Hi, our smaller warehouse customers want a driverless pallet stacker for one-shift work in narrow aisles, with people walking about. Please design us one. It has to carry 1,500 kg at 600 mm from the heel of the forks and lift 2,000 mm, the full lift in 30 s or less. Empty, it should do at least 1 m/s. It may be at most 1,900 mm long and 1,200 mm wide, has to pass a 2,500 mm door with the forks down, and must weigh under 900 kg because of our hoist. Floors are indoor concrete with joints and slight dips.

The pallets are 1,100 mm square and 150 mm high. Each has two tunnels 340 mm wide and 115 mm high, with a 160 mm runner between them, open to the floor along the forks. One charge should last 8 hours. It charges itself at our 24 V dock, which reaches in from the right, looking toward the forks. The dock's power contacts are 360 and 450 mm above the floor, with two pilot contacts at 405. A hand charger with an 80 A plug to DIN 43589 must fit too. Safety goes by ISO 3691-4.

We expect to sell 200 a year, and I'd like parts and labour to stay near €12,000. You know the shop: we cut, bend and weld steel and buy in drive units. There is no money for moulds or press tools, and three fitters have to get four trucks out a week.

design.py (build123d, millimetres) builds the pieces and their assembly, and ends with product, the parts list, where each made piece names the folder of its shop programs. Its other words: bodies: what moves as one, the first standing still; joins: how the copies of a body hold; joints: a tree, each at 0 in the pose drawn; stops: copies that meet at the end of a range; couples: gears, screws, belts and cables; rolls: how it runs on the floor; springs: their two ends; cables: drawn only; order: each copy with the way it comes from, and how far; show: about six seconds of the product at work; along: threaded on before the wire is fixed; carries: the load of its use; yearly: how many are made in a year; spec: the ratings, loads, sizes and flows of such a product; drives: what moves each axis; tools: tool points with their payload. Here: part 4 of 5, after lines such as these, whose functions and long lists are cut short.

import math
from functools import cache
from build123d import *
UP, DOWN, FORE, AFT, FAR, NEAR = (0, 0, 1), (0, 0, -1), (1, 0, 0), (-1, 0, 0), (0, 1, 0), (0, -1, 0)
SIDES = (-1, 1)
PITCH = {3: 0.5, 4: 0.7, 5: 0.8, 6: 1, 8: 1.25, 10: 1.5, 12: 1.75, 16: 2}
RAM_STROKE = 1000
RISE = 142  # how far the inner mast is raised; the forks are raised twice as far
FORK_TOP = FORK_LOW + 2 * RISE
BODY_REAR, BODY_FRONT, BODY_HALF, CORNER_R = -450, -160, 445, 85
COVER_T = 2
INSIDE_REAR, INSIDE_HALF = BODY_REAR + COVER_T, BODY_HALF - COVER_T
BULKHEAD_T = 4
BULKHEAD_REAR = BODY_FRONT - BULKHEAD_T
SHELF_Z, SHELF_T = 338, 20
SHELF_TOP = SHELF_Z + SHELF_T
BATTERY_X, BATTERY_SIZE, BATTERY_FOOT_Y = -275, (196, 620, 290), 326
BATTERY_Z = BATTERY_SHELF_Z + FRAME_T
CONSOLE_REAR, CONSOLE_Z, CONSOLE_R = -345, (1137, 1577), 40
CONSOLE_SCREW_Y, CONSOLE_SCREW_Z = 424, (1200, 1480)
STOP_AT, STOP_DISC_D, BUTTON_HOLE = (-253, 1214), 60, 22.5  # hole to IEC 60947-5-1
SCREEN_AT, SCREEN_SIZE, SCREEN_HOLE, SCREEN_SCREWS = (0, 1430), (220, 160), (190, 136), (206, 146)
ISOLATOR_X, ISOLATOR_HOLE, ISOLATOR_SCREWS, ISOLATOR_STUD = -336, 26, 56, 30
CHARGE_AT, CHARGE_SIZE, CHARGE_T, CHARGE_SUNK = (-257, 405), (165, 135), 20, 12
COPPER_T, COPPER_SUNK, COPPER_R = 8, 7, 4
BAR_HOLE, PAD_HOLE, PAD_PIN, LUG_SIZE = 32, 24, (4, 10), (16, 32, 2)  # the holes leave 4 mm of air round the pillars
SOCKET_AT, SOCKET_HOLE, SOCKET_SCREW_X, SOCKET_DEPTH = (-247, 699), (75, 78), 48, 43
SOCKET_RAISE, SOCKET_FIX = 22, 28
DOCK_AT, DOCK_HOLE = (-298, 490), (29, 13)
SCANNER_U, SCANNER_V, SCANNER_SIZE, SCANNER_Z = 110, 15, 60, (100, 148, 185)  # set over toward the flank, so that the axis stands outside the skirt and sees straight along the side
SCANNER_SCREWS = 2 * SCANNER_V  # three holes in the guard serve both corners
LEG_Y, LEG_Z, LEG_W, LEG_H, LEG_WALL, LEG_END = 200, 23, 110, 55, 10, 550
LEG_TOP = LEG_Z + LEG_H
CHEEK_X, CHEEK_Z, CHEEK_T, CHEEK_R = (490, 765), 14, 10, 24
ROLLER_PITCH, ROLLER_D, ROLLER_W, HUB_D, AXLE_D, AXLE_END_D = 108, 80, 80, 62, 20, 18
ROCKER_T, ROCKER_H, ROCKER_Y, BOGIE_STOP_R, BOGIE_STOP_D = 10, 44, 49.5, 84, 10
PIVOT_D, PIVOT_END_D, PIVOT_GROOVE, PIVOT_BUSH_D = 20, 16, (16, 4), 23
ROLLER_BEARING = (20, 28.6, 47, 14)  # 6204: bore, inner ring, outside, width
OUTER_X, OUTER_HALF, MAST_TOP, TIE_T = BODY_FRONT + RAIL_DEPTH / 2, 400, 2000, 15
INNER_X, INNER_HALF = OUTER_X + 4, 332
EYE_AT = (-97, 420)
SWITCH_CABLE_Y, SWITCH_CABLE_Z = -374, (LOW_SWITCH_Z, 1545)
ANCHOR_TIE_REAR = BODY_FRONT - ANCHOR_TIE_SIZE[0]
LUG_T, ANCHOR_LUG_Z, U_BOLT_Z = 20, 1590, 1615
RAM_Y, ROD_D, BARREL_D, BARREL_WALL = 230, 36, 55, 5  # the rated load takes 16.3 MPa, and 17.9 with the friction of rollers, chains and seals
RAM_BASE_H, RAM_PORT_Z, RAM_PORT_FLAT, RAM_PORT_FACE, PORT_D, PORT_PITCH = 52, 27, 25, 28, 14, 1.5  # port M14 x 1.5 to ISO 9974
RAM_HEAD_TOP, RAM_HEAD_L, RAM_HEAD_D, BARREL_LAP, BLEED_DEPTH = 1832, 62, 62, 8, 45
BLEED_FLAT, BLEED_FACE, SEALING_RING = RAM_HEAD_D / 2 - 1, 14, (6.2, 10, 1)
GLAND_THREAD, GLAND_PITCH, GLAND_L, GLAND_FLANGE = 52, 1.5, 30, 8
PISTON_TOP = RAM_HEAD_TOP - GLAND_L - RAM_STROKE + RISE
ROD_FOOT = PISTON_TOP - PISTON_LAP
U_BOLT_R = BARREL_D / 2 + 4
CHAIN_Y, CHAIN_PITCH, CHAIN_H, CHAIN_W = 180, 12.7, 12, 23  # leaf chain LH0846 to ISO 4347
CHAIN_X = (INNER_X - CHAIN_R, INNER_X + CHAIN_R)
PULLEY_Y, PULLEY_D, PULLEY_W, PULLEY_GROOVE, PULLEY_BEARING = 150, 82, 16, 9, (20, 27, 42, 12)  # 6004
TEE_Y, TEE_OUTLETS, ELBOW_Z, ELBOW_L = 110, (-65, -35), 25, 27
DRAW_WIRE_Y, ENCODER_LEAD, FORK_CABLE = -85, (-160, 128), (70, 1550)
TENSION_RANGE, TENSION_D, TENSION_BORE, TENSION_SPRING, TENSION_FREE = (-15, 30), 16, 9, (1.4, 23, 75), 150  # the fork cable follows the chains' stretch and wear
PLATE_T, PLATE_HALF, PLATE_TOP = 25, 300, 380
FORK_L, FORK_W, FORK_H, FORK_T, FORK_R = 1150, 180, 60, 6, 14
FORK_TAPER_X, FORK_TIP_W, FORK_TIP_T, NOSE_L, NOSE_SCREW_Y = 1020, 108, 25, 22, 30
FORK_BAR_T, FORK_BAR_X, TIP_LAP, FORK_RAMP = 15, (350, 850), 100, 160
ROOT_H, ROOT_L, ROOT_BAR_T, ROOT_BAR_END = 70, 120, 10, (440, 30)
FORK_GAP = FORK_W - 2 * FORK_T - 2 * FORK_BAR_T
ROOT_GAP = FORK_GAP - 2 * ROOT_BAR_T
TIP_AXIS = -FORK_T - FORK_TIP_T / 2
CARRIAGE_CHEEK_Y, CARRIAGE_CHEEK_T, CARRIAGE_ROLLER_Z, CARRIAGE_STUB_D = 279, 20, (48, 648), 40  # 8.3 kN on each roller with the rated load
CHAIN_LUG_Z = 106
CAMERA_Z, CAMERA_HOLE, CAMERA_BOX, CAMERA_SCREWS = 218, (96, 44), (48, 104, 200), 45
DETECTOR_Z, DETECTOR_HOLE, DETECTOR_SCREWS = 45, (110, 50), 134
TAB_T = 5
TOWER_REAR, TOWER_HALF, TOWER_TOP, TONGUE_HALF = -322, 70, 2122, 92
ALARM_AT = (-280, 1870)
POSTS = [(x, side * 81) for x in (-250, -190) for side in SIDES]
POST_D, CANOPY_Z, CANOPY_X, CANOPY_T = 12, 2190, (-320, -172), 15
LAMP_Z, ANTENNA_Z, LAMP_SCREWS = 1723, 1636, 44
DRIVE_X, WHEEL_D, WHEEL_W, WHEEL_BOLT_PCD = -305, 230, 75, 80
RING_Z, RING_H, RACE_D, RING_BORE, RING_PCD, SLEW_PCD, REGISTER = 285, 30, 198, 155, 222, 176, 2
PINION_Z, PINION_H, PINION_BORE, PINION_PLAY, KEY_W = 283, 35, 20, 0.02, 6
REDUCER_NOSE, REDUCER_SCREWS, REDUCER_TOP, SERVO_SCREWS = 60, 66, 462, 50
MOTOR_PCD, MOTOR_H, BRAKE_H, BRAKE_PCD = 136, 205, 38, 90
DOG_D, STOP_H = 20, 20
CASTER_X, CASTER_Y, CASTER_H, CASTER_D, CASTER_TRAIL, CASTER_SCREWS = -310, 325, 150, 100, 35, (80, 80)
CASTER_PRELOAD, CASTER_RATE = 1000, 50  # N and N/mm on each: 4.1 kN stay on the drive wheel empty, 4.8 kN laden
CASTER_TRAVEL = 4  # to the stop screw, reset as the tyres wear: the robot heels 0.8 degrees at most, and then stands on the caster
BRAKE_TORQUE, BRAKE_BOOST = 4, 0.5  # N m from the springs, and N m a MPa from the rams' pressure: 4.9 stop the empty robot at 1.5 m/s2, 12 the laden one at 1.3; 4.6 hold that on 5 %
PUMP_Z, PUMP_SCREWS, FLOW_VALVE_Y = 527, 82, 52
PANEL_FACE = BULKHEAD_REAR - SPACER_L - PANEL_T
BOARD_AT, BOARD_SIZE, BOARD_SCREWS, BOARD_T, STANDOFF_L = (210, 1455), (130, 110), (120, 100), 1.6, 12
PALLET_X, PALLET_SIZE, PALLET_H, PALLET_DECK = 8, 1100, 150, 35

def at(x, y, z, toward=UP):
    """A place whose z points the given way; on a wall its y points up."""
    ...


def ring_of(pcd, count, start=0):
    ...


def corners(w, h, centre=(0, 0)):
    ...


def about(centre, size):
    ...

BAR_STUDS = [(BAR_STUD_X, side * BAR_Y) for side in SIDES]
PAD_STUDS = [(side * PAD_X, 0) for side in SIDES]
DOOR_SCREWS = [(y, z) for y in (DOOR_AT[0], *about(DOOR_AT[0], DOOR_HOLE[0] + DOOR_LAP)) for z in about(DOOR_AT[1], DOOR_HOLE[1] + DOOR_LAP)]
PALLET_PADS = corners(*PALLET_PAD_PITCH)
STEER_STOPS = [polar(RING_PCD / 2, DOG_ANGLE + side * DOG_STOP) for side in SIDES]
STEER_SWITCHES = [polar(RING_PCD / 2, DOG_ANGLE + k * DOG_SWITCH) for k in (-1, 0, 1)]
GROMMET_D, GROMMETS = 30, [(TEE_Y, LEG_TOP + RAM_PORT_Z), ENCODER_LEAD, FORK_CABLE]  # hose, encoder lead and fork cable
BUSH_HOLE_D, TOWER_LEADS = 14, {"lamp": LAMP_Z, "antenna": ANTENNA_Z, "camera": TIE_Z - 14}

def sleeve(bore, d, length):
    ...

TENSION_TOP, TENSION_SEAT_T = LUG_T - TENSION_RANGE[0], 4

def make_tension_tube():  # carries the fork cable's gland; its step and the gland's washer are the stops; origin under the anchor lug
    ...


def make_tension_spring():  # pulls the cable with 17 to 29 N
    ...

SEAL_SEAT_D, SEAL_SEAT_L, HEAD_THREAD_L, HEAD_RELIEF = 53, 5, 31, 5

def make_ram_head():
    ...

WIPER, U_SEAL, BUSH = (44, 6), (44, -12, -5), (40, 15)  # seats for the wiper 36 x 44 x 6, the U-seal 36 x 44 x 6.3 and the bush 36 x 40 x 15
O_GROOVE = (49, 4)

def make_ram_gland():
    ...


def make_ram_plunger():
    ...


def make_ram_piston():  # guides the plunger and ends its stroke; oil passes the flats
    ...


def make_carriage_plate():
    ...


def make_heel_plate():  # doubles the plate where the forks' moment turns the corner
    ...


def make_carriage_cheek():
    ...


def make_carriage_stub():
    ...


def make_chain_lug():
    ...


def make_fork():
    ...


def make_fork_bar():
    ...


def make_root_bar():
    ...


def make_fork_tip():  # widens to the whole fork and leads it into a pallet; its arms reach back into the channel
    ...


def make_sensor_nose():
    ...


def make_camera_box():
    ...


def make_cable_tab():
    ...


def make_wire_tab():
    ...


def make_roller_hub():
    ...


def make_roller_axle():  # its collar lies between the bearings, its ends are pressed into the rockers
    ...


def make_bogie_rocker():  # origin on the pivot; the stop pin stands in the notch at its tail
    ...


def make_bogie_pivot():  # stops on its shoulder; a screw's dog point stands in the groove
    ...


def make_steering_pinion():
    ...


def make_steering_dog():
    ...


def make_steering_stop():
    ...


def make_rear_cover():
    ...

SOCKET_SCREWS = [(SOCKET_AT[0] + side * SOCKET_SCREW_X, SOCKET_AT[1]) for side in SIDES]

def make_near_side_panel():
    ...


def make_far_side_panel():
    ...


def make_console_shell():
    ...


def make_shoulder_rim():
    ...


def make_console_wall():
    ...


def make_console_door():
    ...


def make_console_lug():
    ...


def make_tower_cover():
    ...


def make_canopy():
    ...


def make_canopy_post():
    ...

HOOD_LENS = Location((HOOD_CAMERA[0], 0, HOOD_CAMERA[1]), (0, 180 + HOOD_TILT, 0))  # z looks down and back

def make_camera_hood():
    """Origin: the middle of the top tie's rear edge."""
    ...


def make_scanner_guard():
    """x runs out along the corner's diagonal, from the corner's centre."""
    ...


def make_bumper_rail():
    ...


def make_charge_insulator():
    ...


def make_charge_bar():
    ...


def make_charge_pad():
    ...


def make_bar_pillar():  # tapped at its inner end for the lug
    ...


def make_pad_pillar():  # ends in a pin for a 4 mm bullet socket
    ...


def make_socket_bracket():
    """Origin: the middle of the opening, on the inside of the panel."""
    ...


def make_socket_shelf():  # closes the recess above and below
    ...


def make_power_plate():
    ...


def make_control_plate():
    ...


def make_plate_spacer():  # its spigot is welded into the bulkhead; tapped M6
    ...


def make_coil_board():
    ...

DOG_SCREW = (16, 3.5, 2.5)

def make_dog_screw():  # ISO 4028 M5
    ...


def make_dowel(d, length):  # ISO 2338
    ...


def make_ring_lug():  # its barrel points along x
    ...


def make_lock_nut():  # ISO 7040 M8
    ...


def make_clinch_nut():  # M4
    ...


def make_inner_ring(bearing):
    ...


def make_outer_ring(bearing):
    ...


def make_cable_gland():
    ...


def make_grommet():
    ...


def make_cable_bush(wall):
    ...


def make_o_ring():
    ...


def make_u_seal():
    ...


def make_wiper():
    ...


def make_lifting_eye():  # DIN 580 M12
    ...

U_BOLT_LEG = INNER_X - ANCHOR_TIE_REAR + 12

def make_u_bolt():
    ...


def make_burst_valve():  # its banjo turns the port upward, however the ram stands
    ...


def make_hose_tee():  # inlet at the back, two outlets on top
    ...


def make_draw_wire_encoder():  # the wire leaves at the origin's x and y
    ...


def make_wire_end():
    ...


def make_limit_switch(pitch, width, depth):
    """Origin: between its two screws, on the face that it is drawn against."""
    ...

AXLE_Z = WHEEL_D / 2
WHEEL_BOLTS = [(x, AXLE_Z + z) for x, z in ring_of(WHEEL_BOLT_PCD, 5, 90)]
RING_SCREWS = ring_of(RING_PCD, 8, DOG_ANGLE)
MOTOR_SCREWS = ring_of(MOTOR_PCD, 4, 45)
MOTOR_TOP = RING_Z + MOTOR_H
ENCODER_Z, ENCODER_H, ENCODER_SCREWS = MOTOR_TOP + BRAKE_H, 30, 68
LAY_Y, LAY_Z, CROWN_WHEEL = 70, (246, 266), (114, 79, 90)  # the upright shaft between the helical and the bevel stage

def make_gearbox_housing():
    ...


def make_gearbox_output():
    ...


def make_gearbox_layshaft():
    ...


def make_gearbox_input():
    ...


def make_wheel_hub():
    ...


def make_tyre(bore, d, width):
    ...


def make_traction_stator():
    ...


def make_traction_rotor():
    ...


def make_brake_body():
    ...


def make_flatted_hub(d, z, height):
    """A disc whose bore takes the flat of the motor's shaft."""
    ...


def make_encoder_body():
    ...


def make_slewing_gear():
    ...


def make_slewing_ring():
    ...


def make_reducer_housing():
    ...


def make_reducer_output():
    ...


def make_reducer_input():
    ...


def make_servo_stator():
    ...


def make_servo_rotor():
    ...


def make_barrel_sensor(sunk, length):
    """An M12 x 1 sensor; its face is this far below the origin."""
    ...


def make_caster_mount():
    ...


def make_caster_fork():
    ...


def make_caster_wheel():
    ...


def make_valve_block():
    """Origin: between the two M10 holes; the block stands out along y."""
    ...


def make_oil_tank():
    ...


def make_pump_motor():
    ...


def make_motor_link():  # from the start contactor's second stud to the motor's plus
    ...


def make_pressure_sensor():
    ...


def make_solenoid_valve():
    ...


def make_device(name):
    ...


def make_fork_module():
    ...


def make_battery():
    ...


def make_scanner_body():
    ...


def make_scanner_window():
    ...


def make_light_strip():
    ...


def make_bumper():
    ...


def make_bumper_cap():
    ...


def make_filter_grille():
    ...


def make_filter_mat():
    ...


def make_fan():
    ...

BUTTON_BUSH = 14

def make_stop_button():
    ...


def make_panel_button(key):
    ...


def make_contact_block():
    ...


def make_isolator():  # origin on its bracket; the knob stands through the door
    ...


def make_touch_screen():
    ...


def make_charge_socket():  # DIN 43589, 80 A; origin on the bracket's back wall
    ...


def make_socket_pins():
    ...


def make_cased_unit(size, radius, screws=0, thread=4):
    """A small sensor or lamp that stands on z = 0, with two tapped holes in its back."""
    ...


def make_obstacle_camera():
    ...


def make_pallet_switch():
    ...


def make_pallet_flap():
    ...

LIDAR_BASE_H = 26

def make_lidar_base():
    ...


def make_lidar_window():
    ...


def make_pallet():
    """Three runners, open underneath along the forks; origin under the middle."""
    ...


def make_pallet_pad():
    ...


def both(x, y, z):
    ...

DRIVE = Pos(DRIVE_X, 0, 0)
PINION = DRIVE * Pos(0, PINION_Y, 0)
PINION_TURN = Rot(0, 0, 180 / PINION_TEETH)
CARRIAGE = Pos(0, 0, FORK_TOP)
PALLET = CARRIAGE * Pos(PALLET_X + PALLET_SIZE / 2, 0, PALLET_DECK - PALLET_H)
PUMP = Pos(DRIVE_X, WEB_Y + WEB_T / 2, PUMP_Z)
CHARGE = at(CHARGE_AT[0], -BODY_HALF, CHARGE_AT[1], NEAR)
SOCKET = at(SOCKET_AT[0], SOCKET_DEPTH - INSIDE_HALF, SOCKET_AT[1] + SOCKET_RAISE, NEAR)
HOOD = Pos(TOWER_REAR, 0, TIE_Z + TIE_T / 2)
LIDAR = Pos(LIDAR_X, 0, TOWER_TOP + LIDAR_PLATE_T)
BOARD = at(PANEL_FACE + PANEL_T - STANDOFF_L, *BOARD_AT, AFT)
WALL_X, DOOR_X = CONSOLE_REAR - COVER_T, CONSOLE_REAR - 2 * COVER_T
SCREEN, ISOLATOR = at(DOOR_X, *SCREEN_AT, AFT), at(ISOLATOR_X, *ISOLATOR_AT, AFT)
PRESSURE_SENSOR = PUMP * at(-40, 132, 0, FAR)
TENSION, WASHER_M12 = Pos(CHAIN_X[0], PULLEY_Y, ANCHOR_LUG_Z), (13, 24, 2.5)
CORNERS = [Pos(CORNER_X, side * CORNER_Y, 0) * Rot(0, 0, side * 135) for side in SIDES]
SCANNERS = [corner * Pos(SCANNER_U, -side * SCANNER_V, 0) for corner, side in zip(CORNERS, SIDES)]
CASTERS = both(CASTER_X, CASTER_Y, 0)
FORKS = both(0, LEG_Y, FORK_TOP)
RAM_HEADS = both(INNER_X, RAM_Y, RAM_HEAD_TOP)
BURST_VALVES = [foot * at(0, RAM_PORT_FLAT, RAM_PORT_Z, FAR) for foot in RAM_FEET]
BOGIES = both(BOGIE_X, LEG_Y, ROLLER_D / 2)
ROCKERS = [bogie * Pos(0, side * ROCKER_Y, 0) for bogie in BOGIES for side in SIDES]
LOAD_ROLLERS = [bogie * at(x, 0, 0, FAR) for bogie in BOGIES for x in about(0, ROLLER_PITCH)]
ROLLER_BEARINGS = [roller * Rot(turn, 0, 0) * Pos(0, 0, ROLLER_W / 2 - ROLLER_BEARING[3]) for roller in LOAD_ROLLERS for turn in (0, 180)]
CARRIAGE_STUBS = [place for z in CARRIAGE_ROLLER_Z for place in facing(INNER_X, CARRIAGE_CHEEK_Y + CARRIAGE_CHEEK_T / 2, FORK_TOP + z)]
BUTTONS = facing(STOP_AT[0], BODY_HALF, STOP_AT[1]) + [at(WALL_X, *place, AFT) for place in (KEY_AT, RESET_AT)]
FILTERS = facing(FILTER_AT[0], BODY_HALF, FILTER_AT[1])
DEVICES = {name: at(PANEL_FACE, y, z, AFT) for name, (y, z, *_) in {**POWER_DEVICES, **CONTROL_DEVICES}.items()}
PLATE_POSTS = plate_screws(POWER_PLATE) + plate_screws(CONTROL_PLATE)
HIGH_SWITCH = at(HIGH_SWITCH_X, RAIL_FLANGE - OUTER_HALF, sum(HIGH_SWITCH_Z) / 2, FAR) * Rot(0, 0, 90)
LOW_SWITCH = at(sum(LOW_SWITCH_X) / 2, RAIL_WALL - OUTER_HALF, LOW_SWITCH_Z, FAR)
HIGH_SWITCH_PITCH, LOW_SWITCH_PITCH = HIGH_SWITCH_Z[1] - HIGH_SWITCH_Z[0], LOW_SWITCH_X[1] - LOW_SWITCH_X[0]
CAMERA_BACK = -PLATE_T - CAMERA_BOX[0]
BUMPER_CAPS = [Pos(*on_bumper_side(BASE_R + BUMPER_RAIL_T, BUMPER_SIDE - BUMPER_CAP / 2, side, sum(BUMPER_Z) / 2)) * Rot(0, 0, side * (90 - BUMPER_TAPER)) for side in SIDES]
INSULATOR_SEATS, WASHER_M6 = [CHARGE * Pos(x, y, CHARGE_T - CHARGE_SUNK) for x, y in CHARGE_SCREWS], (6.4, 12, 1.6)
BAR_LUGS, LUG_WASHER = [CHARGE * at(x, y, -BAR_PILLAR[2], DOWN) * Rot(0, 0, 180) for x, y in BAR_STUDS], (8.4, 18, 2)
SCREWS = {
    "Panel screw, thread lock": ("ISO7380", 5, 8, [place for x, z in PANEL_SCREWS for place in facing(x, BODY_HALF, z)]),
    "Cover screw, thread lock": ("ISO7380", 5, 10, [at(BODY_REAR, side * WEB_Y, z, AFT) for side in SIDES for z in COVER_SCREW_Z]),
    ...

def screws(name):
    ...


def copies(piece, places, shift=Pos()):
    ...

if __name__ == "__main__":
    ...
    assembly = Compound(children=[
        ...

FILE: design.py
        *copies(make_ram_head(), RAM_HEADS),  # Ram head
        *copies(make_ram_gland(), RAM_HEADS),  # Ram gland
        *copies(make_o_ring(), RAM_HEADS, Pos(0, 0, -2.5)),  # Gland O-ring
        *copies(make_u_seal(), RAM_HEADS, Pos(0, 0, U_SEAL[2] - 6.3)),  # Rod seal
        *copies(make_wiper(), RAM_HEADS, Pos(0, 0, GLAND_FLANGE - WIPER[1])),  # Rod wiper
        *copies(sleeve(ROD_D + 0.1, *BUSH), RAM_HEADS, Pos(0, 0, -GLAND_L)),  # Guide bush
        *copies(sleeve(*SEALING_RING), RAM_HEADS, at(BLEED_FLAT, 0, -BLEED_DEPTH, FORE)),  # Bleed washer
        *copies(make_ram_plunger(), both(INNER_X, RAM_Y, ROD_FOOT)),  # Ram plunger
        *copies(make_ram_piston(), both(INNER_X, RAM_Y, PISTON_TOP)),  # Ram piston
        *copies(make_burst_valve(), BURST_VALVES),  # Burst valve
        *copies(make_u_bolt(), both(INNER_X, RAM_Y, U_BOLT_Z)),  # U-bolt
        *copies(make_lock_nut(), [at(ANCHOR_TIE_REAR, side * RAM_Y + k * U_BOLT_R, U_BOLT_Z, AFT) for side in SIDES for k in SIDES]),  # U-bolt nut
        Pos(INNER_X, TEE_Y, LEG_TOP) * make_hose_tee(),  # Hose tee-1
        CARRIAGE * make_carriage_plate(),  # Carriage plate-1
        CARRIAGE * make_heel_plate(),  # Heel plate-1
        *copies(make_carriage_cheek(), both(0, CARRIAGE_CHEEK_Y, FORK_TOP)),  # Carriage cheek
        *copies(make_carriage_stub(), CARRIAGE_STUBS),  # Carriage stub
        *copies(make_chain_lug(), both(0, CHAIN_Y, FORK_TOP + CHAIN_LUG_Z)),  # Chain lug
        *copies(make_fork(), FORKS),  # Fork
        *copies(make_fork_bar(), [fork * Pos(0, side * (FORK_GAP + FORK_BAR_T) / 2, 0) for fork in FORKS for side in SIDES]),  # Fork bar
        *copies(make_root_bar(), [fork * Pos(0, side * (ROOT_GAP + ROOT_BAR_T) / 2, 0) for fork in FORKS for side in SIDES]),  # Root bar
        *copies(make_fork_tip(), FORKS, Pos(0, 0, -FORK_T - FORK_TIP_T)),  # Fork tip
        *copies(make_sensor_nose(), FORKS, Pos(FORK_L, 0, 0)),  # Sensor nose
        *copies(make_barrel_sensor(36, 46), FORKS, at(FORK_L - 20, 0, TIP_AXIS, AFT)),  # Fork sensor
        CARRIAGE * Pos(-PLATE_T, 0, PLATE_TOP - 5) * make_camera_box(),  # Camera box-1
        CARRIAGE * at(CAMERA_BACK + 3, 0, CAMERA_Z, FORE) * make_cased_unit((90, 30, 42), 10, CAMERA_SCREWS),  # Pallet camera-1
        CARRIAGE * Pos(0, 0, DETECTOR_Z) * make_pallet_switch(),  # Pallet switch-1
        CARRIAGE * Pos(0, 0, DETECTOR_Z) * make_pallet_flap(),  # Pallet flap-1
        CARRIAGE * make_fork_module(),  # Fork module-1
        CARRIAGE * Pos(0, PULLEY_Y, PLATE_TOP) * make_cable_tab(),  # Cable tab-1
        CARRIAGE * Pos(0, DRAW_WIRE_Y, PLATE_TOP) * make_wire_tab(),  # Wire tab-1
        CARRIAGE * Pos(CHAIN_X[1], DRAW_WIRE_Y, PLATE_TOP) * make_wire_end(),  # Draw-wire end-1
        Pos(CHAIN_X[1], DRAW_WIRE_Y, LEG_TOP) * make_draw_wire_encoder(),  # Height encoder-1
        TENSION * make_tension_tube(),  # Tension tube-1
        TENSION * Pos(0, 0, -TENSION_SPRING[2]) * make_tension_spring(),  # Tension spring-1
        TENSION * Pos(0, 0, TENSION_TOP) * sleeve(*WASHER_M12),  # Tension washer-1
        *copies(make_cable_gland(), [TENSION * Pos(0, 0, TENSION_TOP + WASHER_M12[2]), CARRIAGE * Pos(CHAIN_X[1], PULLEY_Y, PLATE_TOP + TAB_T)]),  # Cable gland
        *copies(make_grommet(), [at(BODY_FRONT - BULKHEAD_T / 2, y, z, FORE) for y, z in GROMMETS]),  # Grommet
        HIGH_SWITCH * make_limit_switch(HIGH_SWITCH_PITCH, 12, 19),  # High limit switch-1
        LOW_SWITCH * make_limit_switch(LOW_SWITCH_PITCH, 14, 20),  # Low limit switch-1
        *copies(make_lifting_eye(), both(*EYE_AT, MAST_TOP)),  # Lifting eye
        *copies(make_roller_hub(), LOAD_ROLLERS),  # Roller hub
        *copies(make_tyre(HUB_D + 0.1, ROLLER_D, ROLLER_W), LOAD_ROLLERS),  # Roller tyre
        *copies(make_inner_ring(ROLLER_BEARING), ROLLER_BEARINGS),  # Roller bearing inner
        *copies(make_outer_ring(ROLLER_BEARING), ROLLER_BEARINGS),  # Roller bearing outer
        *copies(make_roller_axle(), LOAD_ROLLERS),  # Roller axle
        *copies(make_bogie_rocker(), ROCKERS),  # Bogie rocker
        *copies(sleeve(PIVOT_D + 0.05, PIVOT_BUSH_D, ROCKER_T), ROCKERS, at(0, -ROCKER_T / 2, 0, FAR)),  # Bogie bush
        *copies(make_bogie_pivot(), BOGIES, at(0, 0, 0, FAR)),  # Bogie pivot
        *copies(make_dog_screw(), BOGIES, at(0, -(LEG_W + CHEEK_T) / 2, -PIVOT_GROOVE[0] / 2 - DOG_SCREW[0], DOWN)),  # Pivot screw
        *copies(make_dowel(BOGIE_STOP_D, 2 * CHEEK_T), BOGIES, at(-BOGIE_STOP_R, LEG_W / 2 - CHEEK_T, 0, FAR)),  # Bogie stop
        *copies(make_caster_mount(), CASTERS),  # Caster mount
        *copies(make_caster_fork(), CASTERS),  # Caster fork
        *copies(make_caster_wheel(), CASTERS, at(-CASTER_TRAIL, 0, CASTER_D / 2, FAR)),  # Caster wheel
        DRIVE * make_gearbox_housing(),  # Gearbox housing-1
        DRIVE * make_gearbox_output(),  # Gearbox output-1
        DRIVE * Pos(0, LAY_Y, 0) * make_gearbox_layshaft(),  # Gearbox layshaft-1
        DRIVE * make_gearbox_input(),  # Gearbox input-1
        DRIVE * at(0, 0, AXLE_Z, FAR) * make_wheel_hub(),  # Drive wheel hub-1
        DRIVE * at(0, 0, AXLE_Z, FAR) * make_tyre(180, WHEEL_D, WHEEL_W),  # Drive tyre-1
        DRIVE * Pos(0, 0, RING_Z) * make_traction_stator(),  # Traction stator-1
        DRIVE * Pos(0, 0, RING_Z) * make_traction_rotor(),  # Traction rotor-1
        DRIVE * Pos(0, 0, MOTOR_TOP) * make_brake_body(),  # Brake body-1
        DRIVE * Pos(0, 0, MOTOR_TOP) * make_flatted_hub(72, 2, 9.7),  # Brake disc-1
        DRIVE * Pos(0, 0, ENCODER_Z) * make_encoder_body(),  # Traction encoder-1
        DRIVE * Pos(0, 0, ENCODER_Z) * make_flatted_hub(24, 1, 20.7),  # Encoder hub-1
        DRIVE * Pos(0, 0, RING_Z) * make_slewing_gear(),  # Slewing gear-1
        DRIVE * Pos(0, 0, RING_Z) * make_slewing_ring(),  # Slewing ring-1
        DRIVE * Pos(*RING_SCREWS[0], RING_Z + RING_H) * make_steering_dog(),  # Steering dog-1
        *copies(make_steering_stop(), [DRIVE * Pos(x, y, SHELF_Z - STOP_H) for x, y in STEER_STOPS]),  # Steering stop
        *copies(make_barrel_sensor(23, 45), [DRIVE * Pos(x, y, SHELF_TOP) for x, y in STEER_SWITCHES]),  # Steering switch
        PINION * make_reducer_housing(),  # Steering reducer-1
        PINION * PINION_TURN * make_reducer_output(),  # Reducer output-1
        PINION * make_reducer_input(),  # Reducer input-1
        PINION * Pos(0, 0, REDUCER_TOP) * make_servo_stator(),  # Steering stator-1
        PINION * Pos(0, 0, REDUCER_TOP) * make_servo_rotor(),  # Steering rotor-1
        PINION * PINION_TURN * Pos(0, 0, PINION_Z) * make_steering_pinion(),  # Steering pinion-1
        PINION * Pos(0, 0, PINION_Z - 2) * sleeve(6.6, 28, 2),  # Pinion washer-1
        PUMP * make_valve_block(),  # Valve block-1
        PUMP * make_oil_tank(),  # Oil tank-1

        PUMP * make_pump_motor(),  # Pump motor-1
        PUMP * make_motor_link(),  # Motor link-1
        PUMP * make_solenoid_valve(),  # Lowering valve-1
        PUMP * Pos(0, FLOW_VALVE_Y, 0) * make_solenoid_valve(),  # Flow valve-1
        PRESSURE_SENSOR * make_pressure_sensor(),  # Pressure sensor-1
        Pos(BATTERY_X, 0, BATTERY_Z) * make_battery(),  # Battery-1
        Pos(PANEL_FACE, 0, 0) * make_power_plate(),  # Power plate-1
        Pos(PANEL_FACE, 0, 0) * make_control_plate(),  # Control plate-1
        *copies(make_plate_spacer(), [at(BULKHEAD_REAR, y, z, AFT) for y, z in PLATE_POSTS]),  # Plate spacer
        DEVICES["Traction controller"] * make_device("Traction controller"),  # Traction controller-1
        DEVICES["Main contactor"] * make_device("Main contactor"),  # Main contactor-1
        DEVICES["Charge contactor"] * make_device("Charge contactor"),  # Charge contactor-1
        DEVICES["Socket contactor"] * make_device("Socket contactor"),  # Socket contactor-1
        DEVICES["Main fuse"] * make_device("Main fuse"),  # Main fuse-1
        DEVICES["Steering drive"] * make_device("Steering drive"),  # Steering drive-1
        DEVICES["Steering fuse"] * make_device("Steering fuse"),  # Steering fuse-1
        DEVICES["Vehicle controller"] * make_device("Vehicle controller"),  # Vehicle controller-1
        DEVICES["Network unit"] * make_device("Network unit"),  # Network unit-1
        DEVICES["Safety controller"] * make_device("Safety controller"),  # Safety controller-1
        DEVICES["Logic converter"] * make_device("Logic converter"),  # Logic converter-1
        DEVICES["Sensor converter"] * make_device("Sensor converter"),  # Sensor converter-1
        BOARD * make_coil_board(),  # Coil board-1
        *copies(sleeve(3, 4.2, STANDOFF_L), [BOARD * Pos(x, y, -STANDOFF_L) for x, y in corners(*BOARD_SCREWS)]),  # Board standoff
        Pos() * make_rear_cover(),  # Rear cover-1
        Pos(0, COVER_T / 2 - BODY_HALF, 0) * make_near_side_panel(),  # Near side panel-1
        Pos(0, BODY_HALF - COVER_T / 2, 0) * make_far_side_panel(),  # Far side panel-1
        Pos() * make_console_shell(),  # Console shell-1
        Pos() * make_console_wall(),  # Console wall-1
        Pos(WALL_X, 0, 0) * make_console_door(),  # Console door-1
        *copies(make_clinch_nut(), [at(CONSOLE_REAR, y, z, FORE) for y, z in DOOR_SCREWS]),  # Door nut
        Pos() * make_shoulder_rim(),  # Shoulder rim-1
        *copies(make_console_lug(), both(BULKHEAD_REAR, CONSOLE_SCREW_Y, 0)),  # Console lug
        *copies(make_filter_grille(), FILTERS),  # Filter grille
        *copies(make_filter_mat(), FILTERS),  # Filter mat
        *copies(make_fan(), FILTERS),  # Fan
        *copies(make_stop_button(), BUTTONS[:2]),  # Stop button
        *copies(sleeve(BUTTON_HOLE, STOP_DISC_D, 1), BUTTONS[:2]),  # Stop disc
        BUTTONS[2] * make_panel_button(True),  # Key switch-1
        BUTTONS[3] * make_panel_button(False),  # Reset button-1
        *copies(make_contact_block(), BUTTONS, Pos(0, 0, -COVER_T)),  # Contact block
        ISOLATOR * make_isolator(),  # Isolator switch-1
        SCREEN * make_touch_screen(),  # Touch screen-1
        *copies(make_clinch_nut(), [at(WALL_X, y, z, FORE) for y, z in corners(*SCREEN_SCREWS, SCREEN_AT)]),  # Screen nut
        *copies(make_clinch_nut(), [at(x, COVER_T - INSIDE_HALF, z, FAR) for x, z in SOCKET_SCREWS]),  # Bracket nut
        CHARGE * make_charge_insulator(),  # Charge insulator-1
        *copies(sleeve(*WASHER_M6), INSULATOR_SEATS),  # Insulator washer
        *copies(make_charge_bar(), [CHARGE * Pos(0, y, CHARGE_T - COPPER_SUNK) for _, y in BAR_STUDS]),  # Charge bar
        *copies(make_charge_pad(), [CHARGE * Pos(x, y, CHARGE_T - COPPER_SUNK) for x, y in PAD_STUDS]),  # Charge pad
        *copies(make_bar_pillar(), [CHARGE * Pos(x, y, 0) for x, y in BAR_STUDS]),  # Bar pillar
        *copies(make_pad_pillar(), [CHARGE * Pos(x, y, 0) for x, y in PAD_STUDS]),  # Pad pillar
        *copies(make_ring_lug(), BAR_LUGS),  # Ring lug
        *copies(sleeve(*LUG_WASHER), BAR_LUGS, Pos(0, 0, LUG_SIZE[2])),  # Lug washer
        Pos(SOCKET_AT[0], -INSIDE_HALF, SOCKET_AT[1]) * make_socket_bracket(),  # Socket bracket-1
        *copies(make_socket_shelf(), [Pos(SOCKET_AT[0], -INSIDE_HALF, z) for z in about(SOCKET_AT[1], SOCKET_HOLE[1] + COVER_T)]),  # Socket shelf
        SOCKET * make_charge_socket(),  # Charge socket-1
        SOCKET * make_socket_pins(),  # Socket pins-1
        at(DOCK_AT[0], -INSIDE_HALF, DOCK_AT[1], FAR) * make_cased_unit((42, 24, 16), 3),  # Dock sensor-1
        *copies(make_scanner_guard(), CORNERS),  # Scanner guard
        *copies(make_scanner_body(), SCANNERS),  # Safety scanner
        *copies(make_scanner_window(), SCANNERS),  # Scanner window
        *copies(make_light_strip(), CORNERS, Rot(0, 0, 135)),  # Light strip
        Pos() * make_bumper_rail(),  # Bumper rail-1
        Pos() * make_bumper(),  # Bumper-1
        *copies(make_bumper_cap(), BUMPER_CAPS),  # Bumper cap
        Pos() * make_tower_cover(),  # Tower cover-1
        *copies(make_cable_bush(COVER_T), [at(TOWER_REAR, 0, z, FORE) for z in TOWER_LEADS.values()]),  # Cable bush
        *copies(make_cable_bush(BULKHEAD_T), [at(BODY_FRONT, SWITCH_CABLE_Y, z, AFT) for z in SWITCH_CABLE_Z]),  # Switch lead grommet
        at(TOWER_REAR, 0, LAMP_Z, AFT) * make_cased_unit((90, 108, 20), 4, LAMP_SCREWS),  # Signal lamp-1
        at(TOWER_REAR, 0, ANTENNA_Z, AFT) * make_cased_unit((80, 60, 15), 4, LAMP_SCREWS),  # Antenna-1
        at(ALARM_AT[0], COVER_T - TOWER_HALF, ALARM_AT[1], FAR) * make_cased_unit((37, 37, 24), 18),  # Voice alarm-1
        HOOD * make_camera_hood(),  # Camera hood-1
        HOOD * HOOD_LENS * make_obstacle_camera(),  # Obstacle camera-1
        LIDAR * make_lidar_base(),  # Navigation lidar-1
        LIDAR * Pos(0, 0, LIDAR_BASE_H) * make_lidar_window(),  # Lidar window-1
        *copies(make_canopy_post(), [Pos(x, y, MAST_TOP) for x, y in POSTS]),  # Canopy post
        Pos(sum(CANOPY_X) / 2, 0, CANOPY_Z) * make_canopy(),  # Canopy-1
        PALLET * make_pallet(),  # Pallet-1
        *copies(make_pallet_pad(), [PALLET * Pos(x, y, PALLET_H + 1) for x, y in PALLET_PADS]),  # Pallet pad
        *screws("Panel screw, thread lock"),  # Panel screw, thread lock
        *screws("Cover screw, thread lock"),  # Cover screw, thread lock
        *screws("Tower screw, thread lock"),  # Tower screw, thread lock
        *screws("Guard screw, thread lock"),  # Guard screw, thread lock
        *screws("Hanger screw, thread lock"),  # Hanger screw, thread lock
        *screws("Hatch screw, thread lock"),  # Hatch screw, thread lock
        *screws("Skirt screw, thread lock"),  # Skirt screw, thread lock
        *screws("Door screw"),  # Door screw
        *screws("Isolator screw, thread lock"),  # Isolator screw, thread lock
        *screws("Console screw, thread lock"),  # Console screw, thread lock
        *screws("Rail screw"),  # Rail screw
        *screws("Scanner screw"),  # Scanner screw
        *screws("Screen screw"),  # Screen screw
        *screws("Bracket screw, thread lock"),  # Bracket screw, thread lock
        *screws("Socket screw"),  # Socket screw
        *screws("Lamp screw"),  # Lamp screw
        *screws("Pallet camera screw"),  # Pallet camera screw
        *screws("High switch screw"),  # High switch screw
        *screws("Low switch screw"),  # Low switch screw
        *screws("Insulator screw, thread lock"),  # Insulator screw, thread lock
        *screws("Bar stud"),  # Bar stud
        *screws("Pad stud"),  # Pad stud
        *screws("Lug screw"),  # Lug screw
        *screws("Post screw"),  # Post screw
        *screws("Canopy screw"),  # Canopy screw
        *screws("Lidar screw"),  # Lidar screw
        *screws("Hood screw"),  # Hood screw
        *screws("Obstacle camera screw"),  # Obstacle camera screw
        *screws("Nose screw"),  # Nose screw
        *screws("Tab screw, thread lock"),  # Tab screw, thread lock
        *screws("Pallet switch screw"),  # Pallet switch screw
        *screws("Fork module screw"),  # Fork module screw
        *screws("Draw-wire screw"),  # Draw-wire screw
        *screws("Tee screw"),  # Tee screw
        *screws("Bleed screw"),  # Bleed screw
        *screws("Piston screw, thread lock"),  # Piston screw, thread lock
        *screws("Rod set screw, thread lock"),  # Rod set screw, thread lock
        *screws("Pin screw, thread lock"),  # Pin screw, thread lock
        *screws("Pulley screw, thread lock"),  # Pulley screw, thread lock
        *screws("Tie screw, thread lock"),  # Tie screw, thread lock
        *screws("Wear pad screw, thread lock"),  # Wear pad screw, thread lock
        *screws("Caster screw, thread lock"),  # Caster screw, thread lock
        *screws("Battery screw, thread lock"),  # Battery screw, thread lock
        *screws("Slewing screw, thread lock"),  # Slewing screw, thread lock
        *screws("Stop screw, thread lock"),  # Stop screw, thread lock
        *screws("Gear screw, thread lock"),  # Gear screw, thread lock
        *screws("Dog screw, thread lock"),  # Dog screw, thread lock
        *screws("Motor screw"),  # Motor screw
        *screws("Brake screw"),  # Brake screw
        *screws("Encoder screw"),  # Encoder screw
        *screws("Reducer screw"),  # Reducer screw
        *screws("Servo screw"),  # Servo screw
        *screws("Pinion screw, thread lock"),  # Pinion screw, thread lock
        *screws("Wheel bolt, thread lock"),  # Wheel bolt, thread lock
        *screws("Pump bolt, thread lock"),  # Pump bolt, thread lock
        *screws("Plate screw"),  # Plate screw
        *screws("Device screw"),  # Device screw
        *screws("Board screw"),  # Board screw
    ])


# ======== The product

def each(name, numbers):
    """Copies by name: a count, or the numbers wanted."""
    return [f"{name}-{n}" for n in (range(1, numbers + 1) if isinstance(numbers, int) else numbers)]


def one(*names):
    return [f"{name}-1" for name in names]


def all_screws(*names):
    return [copy for name in names for copy in each(name, len(SCREWS[name][3]))]


def made(material, finish, *names):
    return {name: {"folder": name.lower().replace(" ", "_"), "material": material, "finish": finish} for name in names}


def unit(bought, **parts):
    """The parts of one bought unit: name=(finish, grams, threads)."""
    return {name.replace("_", " "): {"bought": bought, "finish": finish, "grams": grams, **({"threads": threads[0]} if threads else {})} for name, (finish, grams, *threads) in parts.items()}


def thread(d, starts, way, length, male=False, pitch=None):
    return [{"male": male, "d": d, "pitch": pitch or PITCH[d], "from": list(p), "to": list(Vector(p) + Vector(way) * length)} for p in starts]


def level(points, z):
    return [(x, y, z) for x, y in points]


def back_holes(pitch):
    return thread(4, [(x, 0, 0) for x in about(0, pitch)], UP, 8)


BLACK, YELLOW, GREY, STEEL, ZINC = "#1b1e24 paint", "#e6c200 paint", "#5a5e64 paint", "steel", "zinc steel"
DARK, WHITE, POLYURETHANE = "black plastic", "#e8e8e4 plastic", "#b5482a plastic"
ORIGIN = [(0, 0, 0)]

PIECES = {
    **made("structural steel S355", BLACK, "Cross beam", "Leg", "Leg strap", "Bogie rocker", "Near outer rail", "Far outer rail", "Top tie", "Anchor tie", "Anchor lug", "Near inner rail", "Far inner rail", "Mast rib", "Crown",
           "Inner tie", "Head block", "Foot stub", "Carriage plate", "Heel plate", "Carriage cheek", "Carriage stub", "Chain lug", "Fork", "Fork bar", "Ram base", "Ram barrel", "Ram head", "Scanner guard", "Root bar"),
    **made("mild steel S235", BLACK, "Near roller cheek", "Far roller cheek", "Near foot plate", "Far foot plate", "Stop pad", "Base plate", "Bulkhead", "Web", "Drive shelf", "Caster plate", "Skirt",
           "Guard lug", "Guard hanger", "Plate spacer", "Side frame", "Battery shelf", "Deck", "Tower spine", "Lidar post", "Lidar plate", "Switch flag", "Fork tip", "Camera box", "Console lug", "Canopy post",
           "Wheel hatch", "Isolator bracket", "Mast arch", "Chain keeper", "Cable keeper"),
    **made("steel DC01", BLACK, "Near side panel", "Far side panel", "Console shell", "Console wall", "Console door", "Shoulder rim", "Tower cover", "Socket bracket", "Socket shelf"),
    **made("steel DC01", YELLOW, "Rear cover"),
    **made("mild steel S235", ZINC, "Cable tab", "Wire tab", "Power plate", "Control plate"),
    **made("mild steel S235", "blackened steel", "Roller hub"),
    **made("steel C45", ZINC, "Mast stub", "Sheave washer", "Roller axle", "Bogie pivot", "Tension tube", "Steering dog", "Steering stop"),
    **made("spring steel", ZINC, "Tension spring"),
    **made("alloy steel 42CrMo4", "blackened steel", "Sheave"),
    **made("steel C45", "blackened steel", "Ram gland"),
    **made("alloy steel 42CrMo4", ZINC, "Sheave pin", "Pulley pin", "Chain anchor"),
    **made("hardened shaft steel", "chrome", "Ram plunger"),
    **made("cast iron", "cast iron", "Ram piston"),
    **made("case-hardening steel 16MnCr5", STEEL, "Steering pinion"),
    **made("aluminium 6061-T6", "aluminium", "Canopy"),
    **made("aluminium 5052-H32", "aluminium", "Bumper rail"),
    **made("acetal (POM)", "#d9dbd0 plastic", "Cable pulley"),
    **made("acetal (POM)", "#0c9a50 plastic", "Charge insulator"),
    **made("copper", "copper", "Charge bar", "Charge pad"),
    **made("brass C360", "brass", "Bar pillar", "Pad pillar"),
    **made("acetal (POM)", "#3a3632 plastic", "Sensor nose", "Wear pad"),
    **made("PA12", "#26292e plastic", "Camera hood"),
    **made("FR4", "green plastic", "Coil board"),
    **{name: {"bought": f"{standard} M{d}x{length}"} for name, (standard, d, length, _) in SCREWS.items()},
    "Anchor nut": {"bought": "ISO4032 M16"}, "Anchor lock nut": {"bought": "ISO4032 M16"}, "U-bolt nut": {"bought": "ISO7040 M8"}, "Bogie stop": {"bought": f"ISO2338 {BOGIE_STOP_D}x{2 * CHEEK_T}"},
    "Anchor clip": {"bought": "DIN6799 4"}, "Screen nut": {"bought": "CLINCH M4"}, "Door nut": {"bought": "CLINCH M4"}, "Bracket nut": {"bought": "CLINCH M4"}, "Gland O-ring": {"bought": "ORING 49x2.5", "material": "rubber NBR"},
    "Roller bearing inner": {"bought": "BEARING 6204"}, "Roller bearing outer": {"bought": "BEARING 6204"},
    "Pulley bearing inner": {"bought": "BEARING 6004"}, "Pulley bearing outer": {"bought": "BEARING 6004"},
    "Cable gland": {"bought": "GLAND M12"}, "Board standoff": {"bought": f"STANDOFF M3x{STANDOFF_L}"},
    "Insulator washer": {"bought": "ISO7089 M6"}, "Tension washer": {"bought": "ISO7089 M12"},
    "Grommet": {"bought": "push-in grommet for a 30 mm hole in 4 mm plate", "material": "rubber EPDM", "finish": "black rubber", "grams": 5},
    "Switch lead grommet": {"bought": "push-in grommet for a 14 mm hole in 4 mm plate", "material": "rubber EPDM", "finish": "black rubber", "grams": 1},
    "Cable bush": {"bought": "push-in cable bush for a 14 mm hole", "material": "rubber EPDM", "finish": "black rubber", "grams": 1},
    "U-bolt": {"bought": "round U-bolt M8 for 55 tube", "finish": ZINC, "grams": 110, "threads": thread(8, [(-U_BOLT_LEG, side * U_BOLT_R, 0) for side in SIDES], FORE, 35, True)},
    "Draw-wire end": {"bought": "draw-wire swivel end M5", "finish": STEEL, "grams": 6, "threads": thread(5, ORIGIN, UP, 8, True)},
    "Rod seal": {"bought": "rod U-seal 36x44x6.3, 40 MPa", "material": "TPU", "finish": "#2a62b8 plastic", "grams": 3},
    "Rod wiper": {"bought": "rod wiper 36x44x6", "material": "rubber NBR", "finish": "black rubber", "grams": 4},
    "Roller tyre": {"bought": "cast polyurethane tyre sleeve 80x62x80, 95 Shore A, 560 kg", "material": "TPU", "finish": POLYURETHANE, "grams": 210},
    "Light strip": {"bought": "self-adhesive LED strip 24 V 3 W", "material": "silicone", "finish": WHITE, "grams": 18},
    "Pallet": {"bought": "three-runner pallet 1100x1100x150", "material": "HDPE", "finish": "#1584d0 plastic", "grams": 18000, "prop": True},
    "Pallet pad": {"bought": "three-runner pallet 1100x1100x150", "material": "rubber EPDM", "finish": "#8c8a84 rubber", "grams": 6, "prop": True},
    **unit("countersunk socket screw DIN 7991 M16x30, 10.9, thread lock", Stub_bolt=("blackened steel", 70, thread(16, [(0, 0, -7)], DOWN, 23, True))),
    **unit("combined mast roller bearing 35x90.4x24, crowned, sealed", Mast_roller_hub=(STEEL, 400), Mast_roller=(STEEL, 660)),
    **unit("needle roller bearing NA6906 30x47x30, grease-packed", Sheave_bearing_inner=(STEEL, 70), Sheave_bearing_outer=(STEEL, 120)),
    **unit("thick washer DIN 7349 10.5x25x4", Pulley_washer=(ZINC, 12)),
    **unit("conical spring washer DIN 6796 M8", Lug_washer=(ZINC, 3)),
    **unit("tinned copper ring lug 16 mm2 M8", Ring_lug=("silver", 9)),
    **unit("spring pin ISO 8752 4x24", Anchor_spring_pin=("blackened steel", 1.4)),
    **unit("dog-point set screw ISO 4028 M5x16, thread lock", Pivot_screw=("blackened steel", 1.7, thread(5, ORIGIN, DOWN, DOG_SCREW[0] - DOG_SCREW[2] - 0.75, True))),
    **unit("wrapped bronze-PTFE bush 20x23x10", Bogie_bush=("bronze", 8)),
    **unit("shaft end washer 6.6x28x2", Pinion_washer=(ZINC, 9)),
    **unit("leaf chain LH0846, 44 kN, end links", Leaf_chain_end=("blackened steel", 110)),
    **unit("hardened anchor pin 5.09x28 for leaf chain LH0846, with head and clip groove", Anchor_pin=("blackened steel", 5)),
    **unit("shim rings DIN 988 35x45, pack of 2 mm", Roller_shim=(STEEL, 10)),
    **unit("copper sealing ring DIN 7603 A 6x10x1", Bleed_washer=("copper", 0.4)),
    **unit("wrapped bronze-PTFE bush 36x40x15", Guide_bush=("bronze", 28)),
    **unit("banjo hose-burst valve M14x1.5 with ISO 9974 face seal, 35 MPa", Burst_valve=(ZINC, 170, thread(PORT_D, ORIGIN, DOWN, 10, True, PORT_PITCH))),
    **unit("hydraulic tee block M14x1.5, 35 MPa", Hose_tee=(ZINC, 900)),
    **unit("lifting eye M12 of DIN 580 form, grade 8, 1000 kg", Lifting_eye=(ZINC, 180, thread(12, ORIGIN, DOWN, 20, True))),
    **unit(f"sprung swivel caster 100 mm, 400 kg, {CASTER_RATE} N/mm, adjustable preload set to {CASTER_PRELOAD} N, stop screw set to {CASTER_TRAVEL} mm of travel", Caster_mount=(ZINC, 900), Caster_fork=(ZINC, 1700), Caster_wheel=(POLYURETHANE, 900)),
    **unit("upright helical-bevel wheel gearbox 28:1, 400 N m",
           Gearbox_housing=(GREY, 12000, thread(8, level(RING_SCREWS, RING_Z), DOWN, 14) + thread(6, level(MOTOR_SCREWS, RING_Z), DOWN, 12)),
           Gearbox_output=(STEEL, 2800, thread(10, [(x, 6, z) for x, z in WHEEL_BOLTS], FAR, 14.5)), Gearbox_layshaft=(STEEL, 1500), Gearbox_input=(STEEL, 200)),
    **unit("polyurethane drive wheel 230x75, 1200 kg", Drive_wheel_hub=("cast iron", 5500), Drive_tyre=(POLYURETHANE, 1400)),
    **unit("synchronous traction motor 24 V 1.5 kW, 3000 rpm, 4.8 N m",
           Traction_stator=("aluminium", 8000, thread(5, level(ring_of(BRAKE_PCD, 3, 30), MOTOR_H), DOWN, 12)), Traction_rotor=(STEEL, 3000)),
    **unit(f"load-dependent lift-truck brake, spring-applied {BRAKE_TORQUE} N m, hydraulically amplified by {BRAKE_BOOST} N m a MPa, 24 V 25 W",
           Brake_body=("blackened steel", 1700, thread(3, [(x, 0, BRAKE_H) for x in about(0, ENCODER_SCREWS)], DOWN, 8)), Brake_disc=(GREY, 150)),
    **unit("hollow-shaft safety encoder 1024 lines, two outputs, 24 V", Traction_encoder=(DARK, 150), Encoder_hub=(STEEL, 40)),
    **unit("sealed four-point slewing bearing 155x255, 100 teeth of module 2.5", Slewing_gear=("blackened steel", 3900),
           Slewing_ring=("blackened steel", 4500, thread(8, level(ring_of(SLEW_PCD, 8, 22.5), SHELF_Z + REGISTER - RING_Z), DOWN, 22))),
    **unit("planetary reducer 40:1, size 80, 110 N m", Steering_reducer=("aluminium", 2000, thread(4, level(corners(SERVO_SCREWS, SERVO_SCREWS), REDUCER_TOP), DOWN, 12)),
           Reducer_output=(STEEL, 500, thread(6, [(0, 0, PINION_Z + 1)], UP, 17)), Reducer_input=(STEEL, 150)),
    **unit("servo motor 24 V 400 W, 3000 rpm, 1.27 N m, with absolute encoder", Steering_stator=(DARK, 1000), Steering_rotor=(STEEL, 400)),
    **unit("inductive switch M12x1, 24 V", Steering_switch=("brass", 30, thread(12, ORIGIN, DOWN, 23, True, 1))),
    **unit("photoelectric sensor M12x1, 24 V", Fork_sensor=("brass", 30, thread(12, ORIGIN, DOWN, 36, True, 1))),
    **unit("inductive limit switch, long case, 24 V", High_limit_switch=(DARK, 40, thread(4, [(x, 0, 0) for x in about(0, HIGH_SWITCH_PITCH)], UP, 12))),
    **unit("inductive limit switch, short case, 24 V", Low_limit_switch=(DARK, 25, thread(4, [(x, 0, 0) for x in about(0, LOW_SWITCH_PITCH)], UP, 12))),
    **unit("hydraulic power unit 24 V 2.2 kW, 2.0 ml, 20 MPa, 5 L, with start contactor, check, relief and lowering valves, pressure-compensated proportional flow valve 0 to 8 L/min and pressure sensor",
           Valve_block=("aluminium", 3500, thread(10, [(x, 0, 0) for x in about(0, PUMP_SCREWS)], FAR, 18)), Oil_tank=(WHITE, 5200), Pump_motor=(DARK, 8500), Motor_link=("copper", 18),
           Lowering_valve=(DARK, 450), Flow_valve=(DARK, 550), Pressure_sensor=(STEEL, 70)),
    **unit("LiFePO4 battery 24 V 180 Ah with BMS, protection and thermistor", Battery=("#2f4f7a paint", 45000)),
    **unit("traction motor controller 24 V 250 A, CAN, precharge from the key, safe torque off", Traction_controller=(DARK, 1300)),
    **unit("main contactor 24 V 250 A with mirror contact", Main_contactor=(GREY, 450)),
    **unit("charge contactor 24 V 100 A", Charge_contactor=(GREY, 400)),
    **unit("socket contactor 24 V 100 A", Socket_contactor=(GREY, 400)),
    **unit("fuse block 250 A with 100 A, 80 A and 15 A branches", Main_fuse=(DARK, 220)),
    **unit("fuse holder with 25 A slow fuse", Steering_fuse=(DARK, 40)),
    **unit("servo drive 24 V 25 A, 60 A peak, CAN, logic supply, safe torque off and safe position", Steering_drive=(DARK, 350)),
    **unit("vehicle controller 24 V 25 W, CAN, Ethernet and 2 A proportional output", Vehicle_controller=("aluminium", 1400)),
    **unit("Ethernet switch with wireless client 24 V 8 W", Network_unit=(GREY, 400)),
    **unit("two-channel safety controller 24 V, four relay outputs 6 A, four safe outputs, speed and position monitor and safe Ethernet", Safety_controller=(YELLOW, 450)),
    **unit("isolated DC-DC converter 24 V to 24 V 200 W with enable input", Logic_converter=("aluminium", 500)),
    **unit("isolated DC-DC converter 24 V to 24 V 100 W with enable input", Sensor_converter=("aluminium", 450)),
    **unit("filter fan 116 mm, 24 V 3 W", Filter_grille=(WHITE, 70), Filter_mat=(WHITE, 3), Fan=(DARK, 90)),
    **unit("emergency stop button 22 mm, 40 mm mushroom", Stop_button=("#c8242b plastic", 35, thread(22, ORIGIN, DOWN, BUTTON_BUSH, True, 1))),
    **unit("emergency stop disc 60 mm", Stop_disc=("#f0d400 plastic", 3)),
    **unit("key switch 22 mm", Key_switch=("chrome", 40, thread(22, ORIGIN, DOWN, BUTTON_BUSH, True, 1))),
    **unit("push button 22 mm", Reset_button=("#1f5fc0 plastic", 20, thread(22, ORIGIN, DOWN, BUTTON_BUSH, True, 1))),
    **unit("contact block with ring nut, two contacts, 24 V 6 A", Contact_block=(DARK, 30, thread(22, ORIGIN, DOWN, 14, False, 1))),
    **unit("battery isolator switch 250 A", Isolator_switch=("#c8242b plastic", 350, thread(5, [(x, 0, 0) for x in about(0, ISOLATOR_SCREWS)], DOWN, 12))),
    **unit("touch screen 7 inch, 24 V 8 W", Touch_screen=(DARK, 650)),
    **unit("charging socket DIN 43589 80 A with pilot contact", Charge_socket=("#3a3a3c plastic", 120, thread(4, [(side * SOCKET_FIX, 0, 0) for side in SIDES], UP, 10)), Socket_pins=("silver", 40)),
    **unit("infrared docking sensor 24 V, self-adhesive", Dock_sensor=(DARK, 20)),
    **unit("safety laser scanner 270 degrees, 24 V 4 W", Safety_scanner=("#f0a800 plastic", 330, thread(4, [(0, y, SCANNER_Z[2]) for y in about(0, SCANNER_SCREWS)], DOWN, 10)), Scanner_window=(DARK, 120)),
    **unit("navigation lidar 360 degrees, 24 V 10 W", Navigation_lidar=("#2c6db0 paint", 500), Lidar_window=(DARK, 300)),
    **unit("depth camera for pallets, 24 V 4 W", Pallet_camera=(DARK, 150, back_holes(CAMERA_SCREWS))),
    **unit("depth camera for obstacles, 24 V 3 W", Obstacle_camera=(DARK, 50, [t for side in SIDES for t in thread(3, [(0, side * 35, -8)], (0, -side, 0), 8)])),
    **unit("three-colour signal lamp 24 V 3 W", Signal_lamp=("#2a2d33 plastic", 160, back_holes(LAMP_SCREWS))),
    **unit("wireless panel antenna", Antenna=(DARK, 60, back_holes(LAMP_SCREWS))),
    **unit("voice alarm 24 V 3 W, self-adhesive", Voice_alarm=(DARK, 40)),
    **unit("sprung flap limit switch 24 V", Pallet_switch=(DARK, 160), Pallet_flap=(DARK, 50)),
    **unit("safety input module for Ethernet with a second switch port, IP67, 24 V 3 W", Fork_module=(YELLOW, 220)),
    **unit("two-channel safety draw-wire encoder 2500 mm, PL d, with wire-break detection, two outputs, 24 V", Height_encoder=("aluminium", 700)),
    **{name: {**piece, "material": "rubber EPDM"} for name, piece in unit("rubber switch edge 30x40 with end caps", Bumper=("#2b2c2e rubber", 1500), Bumper_cap=("#ecd81c plastic", 70)).items()},
}
PIECES["Ram gland"]["threads"] = thread(GLAND_THREAD, [(0, 0, -O_GROOVE[1])], DOWN, GLAND_L - O_GROOVE[1], True, GLAND_PITCH)
PIECES["Ram head"]["threads"] = thread(GLAND_THREAD, [(0, 0, -SEAL_SEAT_L)], DOWN, HEAD_THREAD_L - SEAL_SEAT_L, False, GLAND_PITCH)
for name in ("Bar stud", "Pad stud"):
    PIECES[name]["finish"] = "brass"
for name in ("Panel screw, thread lock", "Tower screw, thread lock", "Guard screw, thread lock", "Cover screw, thread lock", "Skirt screw, thread lock", "Hatch screw, thread lock", "High switch screw", "Low switch screw", "Bleed screw"):
    PIECES[name]["finish"] = ZINC

SIDE = ("near", "far")
OUTER_RAILS, INNER_RAILS = one("Near outer rail", "Far outer rail"), one("Near inner rail", "Far inner rail")
PINS = one("Sheave pin", "Pulley pin")
ROLLER_BODIES = ["frame"] * 2 + ["inner mast"] * 2 + ["carriage"] * 4


def anchor_set(numbers):
    return [copy for name in ("Chain anchor", "Leaf chain end", "Anchor pin", "Anchor clip", "Anchor lock nut", "Anchor nut", "Anchor spring pin") for copy in each(name, numbers)]


BODIES = {
    "frame": one("Cross beam"),
    "inner mast": INNER_RAILS + PINS + one("Crown", "Mast arch", "Cable keeper", "Switch flag", "Pulley bearing inner", "Pulley washer")
    + all_screws("Piston screw, thread lock", "Rod set screw, thread lock", "Pin screw, thread lock", "Pulley screw, thread lock")
    + [copy for name in ("Mast rib", "Inner tie", "Head block", "Chain keeper", "Foot stub", "Sheave bearing inner", "Sheave washer", "Ram plunger", "Ram piston") for copy in each(name, 2)]
    + each("Roller shim", (3, 4)) + each("Mast roller hub", (3, 4)),
    "carriage": one("Carriage plate", "Heel plate", "Camera box", "Pallet camera", "Pallet switch", "Pallet flap", "Fork module", "Cable tab", "Wire tab", "Draw-wire end", "Pallet") + ["Cable gland-2", *each("Pallet pad", 4)]
    + [copy for name in ("Carriage cheek", "Chain lug", "Fork", "Fork tip", "Sensor nose", "Fork sensor") for copy in each(name, 2)] + each("Fork bar", 4) + each("Root bar", 4) + each("Carriage stub", 4)
    + each("Roller shim", range(5, 9)) + each("Mast roller hub", range(5, 9)) + anchor_set((3, 4)) + all_screws("Pallet camera screw", "Nose screw", "Tab screw, thread lock", "Pallet switch screw", "Fork module screw"),
    "cable tensioner": one("Tension tube", "Tension washer", "Cable gland"),
    "drive unit": one("Gearbox housing", "Slewing gear", "Steering dog", "Traction stator", "Brake body", "Traction encoder") + all_screws("Gear screw, thread lock", "Dog screw, thread lock", "Motor screw", "Brake screw", "Encoder screw"),
    "drive wheel": one("Gearbox output", "Drive wheel hub", "Drive tyre") + all_screws("Wheel bolt, thread lock"),
    "layshaft": one("Gearbox layshaft"),
    "traction rotor": one("Traction rotor", "Gearbox input", "Brake disc", "Encoder hub"),
    "steering pinion": one("Steering pinion", "Reducer output", "Pinion washer", "Pinion screw, thread lock"),
    "steering rotor": one("Steering rotor", "Reducer input"),
    "cable pulley": one("Cable pulley", "Pulley bearing outer"),
    **{f"{side} sheave": [f"Sheave-{n}", f"Sheave bearing outer-{n}"] for n, side in enumerate(SIDE, 1)},
    **{f"{side} caster": [f"Caster fork-{n}"] for n, side in enumerate(SIDE, 1)},
    **{f"{side} caster wheel": [f"Caster wheel-{n}"] for n, side in enumerate(SIDE, 1)},
    **{f"{side} bogie": [copy for name in ("Bogie rocker", "Bogie bush", "Roller axle") for copy in each(name, (2 * n - 1, 2 * n))] + each("Roller bearing inner", range(4 * n - 3, 4 * n + 1)) for n, side in enumerate(SIDE, 1)},
    **{f"load roller {n}": [f"Roller hub-{n}", f"Roller tyre-{n}", *each("Roller bearing outer", (2 * n - 1, 2 * n))] for n in range(1, 5)},
    **{f"mast roller {n}": [f"Mast roller-{n}"] for n in range(1, 9)},
}


def joined(how, first, *others):
    """One copy with each of the others, or two lists in pairs."""
    if isinstance(first, list):
        return [[a, b, how] for partners in others for a, b in zip(first, partners)]
    return [[first, other, how] for group in others for other in ([group] if isinstance(group, str) else group)]


def twice(names):
    return [name for name in names for _ in SIDES]


JOINS = [
    # MAG fillet welds on the frames and rams, TIG on the console. Legs, outer rails, forks and their bars are bevelled at their roots and welded right through,
    # and the seams on top of the forks are ground to a radius; the bevels and beads are left off
    *joined("weld", "Cross beam-1", each("Leg", 2), OUTER_RAILS, one("Near foot plate", "Far foot plate", "Base plate"), each("Stop pad", (1, 2, 5, 6)), each("Leg strap", 2)),
    *joined("weld", each("Leg", 2), each("Near roller cheek", 2), each("Far roller cheek", 2), each("Leg strap", 2)),
    *joined("weld", each("Near roller cheek", 2), each("Far roller cheek", 2)),
    *joined("weld", OUTER_RAILS, one("Near foot plate", "Far foot plate"), each("Stop pad", (3, 4))),
    *joined("weld", "Bulkhead-1", OUTER_RAILS, one("Base plate", "Battery shelf", "Deck", "Skirt"), each("Web", 2), each("Caster plate", 2), each("Side frame", 2), each("Plate spacer", 8)),
    *joined("weld", "Base plate-1", each("Web", 2), "Skirt-1"),
    *joined("weld", "Drive shelf-1", each("Web", 2)),
    *joined("weld", "Battery shelf-1", each("Web", 2), each("Side frame", 2)),
    *joined("weld", "Deck-1", each("Side frame", 2), "Isolator bracket-1"),
    *joined("weld", each("Caster plate", 2), each("Web", 2)),
    *joined("weld", "Skirt-1", each("Caster plate", 2), each("Side frame", 2), each("Guard lug", 4), each("Guard hanger", 2)),
    *joined("weld", "Anchor tie-1", each("Anchor lug", 2), "Tower spine-1"),
    *joined("weld", "Top tie-1", OUTER_RAILS, "Lidar post-1"),
    *joined("weld", "Lidar post-1", "Lidar plate-1"),
    *joined("weld", "Crown-1", INNER_RAILS, each("Head block", 2), each("Chain keeper", 2), one("Inner tie", "Mast arch", "Cable keeper")),
    *joined("weld", INNER_RAILS, each("Mast rib", 2), each("Foot stub", 2), ["Mast arch-1"] * 2, ["Inner tie-1"] * 2, ["Inner tie-2"] * 2, ["Switch flag-1"]),
    *joined("weld", "Carriage plate-1", each("Carriage cheek", 2), each("Chain lug", 2), each("Fork", 2), each("Fork bar", 4), each("Root bar", 4), "Camera box-1"),
    *joined("weld", "Heel plate-1", "Carriage plate-1", each("Carriage cheek", 2)),
    *joined("weld", each("Carriage stub", 4), each("Carriage cheek", 2) * 2),
    *joined("weld", each("Fork bar", 4), twice(each("Fork", 2))),
    *joined("weld", each("Root bar", 4), twice(each("Fork", 2)), each("Fork bar", 4)),
    *joined("weld", each("Fork tip", 2), each("Fork", 2)),
    *joined("weld", each("Ram barrel", 2), each("Ram base", 2), each("Ram head", 2)),
    *joined("weld", "Console shell-1", one("Console wall", "Shoulder rim"), each("Console lug", 2)),
    *joined("weld", "Console wall-1", "Shoulder rim-1"),
    *joined("weld", "Socket bracket-1", each("Socket shelf", 2)),
    *joined("press", each("Mast roller hub", 8), each("Mast stub", 2) + each("Foot stub", 2) + each("Carriage stub", 4)),

    *joined("press", each("Sheave", 2), each("Sheave bearing outer", 2)),
    *joined("press", "Cable pulley-1", "Pulley bearing outer-1"),
    *joined("press", "Tower cover-1", each("Cable bush", 3)),
    *joined("press", "Bulkhead-1", each("Switch lead grommet", 2)),
    *joined("press", each("Roller bearing outer", 8), twice(each("Roller hub", 4))),
    *joined("press", each("Roller bearing inner", 8), twice(each("Roller axle", 4))),
    *joined("press", each("Bogie rocker", 4), each("Bogie bush", 4), each("Roller axle", 4), each("Roller axle", (2, 1, 4, 3))),
    *joined("press", each("Far roller cheek", 2), each("Bogie stop", 2)),
    *joined("press", each("Ram gland", 2), each("Guide bush", 2), each("Rod wiper", 2)),  # both are sold oversize and drawn as fitted
    *joined("press", each("Chain anchor", 4), each("Anchor spring pin", 4)),
    *joined("press", "Console wall-1", each("Door nut", len(DOOR_SCREWS))),
    *joined("press", "Console door-1", each("Screen nut", 4)),
    *joined("press", "Socket bracket-1", each("Bracket nut", 2)),
    *joined("press", "Control plate-1", each("Board standoff", 4)),
    *joined("press", "Traction rotor-1", one("Gearbox input", "Brake disc", "Encoder hub")),
    *joined("press", "Steering rotor-1", "Reducer input-1"),
    *joined("snap", "Console shell-1", each("Filter grille", 2)),
    *joined("glue", each("Roller hub", 4), each("Roller tyre", 4)),  # a wheel maker casts the tyre on the primed hub
    # acrylic foam tape
    *joined("glue", "Bumper rail-1", "Bumper-1", each("Bumper cap", 2)),
    *joined("glue", "Skirt-1", each("Light strip", 2)),
    *joined("glue", "Near side panel-1", "Dock sensor-1"),
    *joined("glue", "Tower cover-1", "Voice alarm-1"),
    # the load
    *joined("rests", "Pallet-1", each("Fork", 2)),
]


def hinge(name, on, place, axis, moves=None, **more):
    return {"name": name, "type": "hinge", "on": on, "moves": moves or name, "at": list(place.position), "axis": axis, **more}


LIFT_RANGE = [-RISE, RAM_STROKE - RISE]
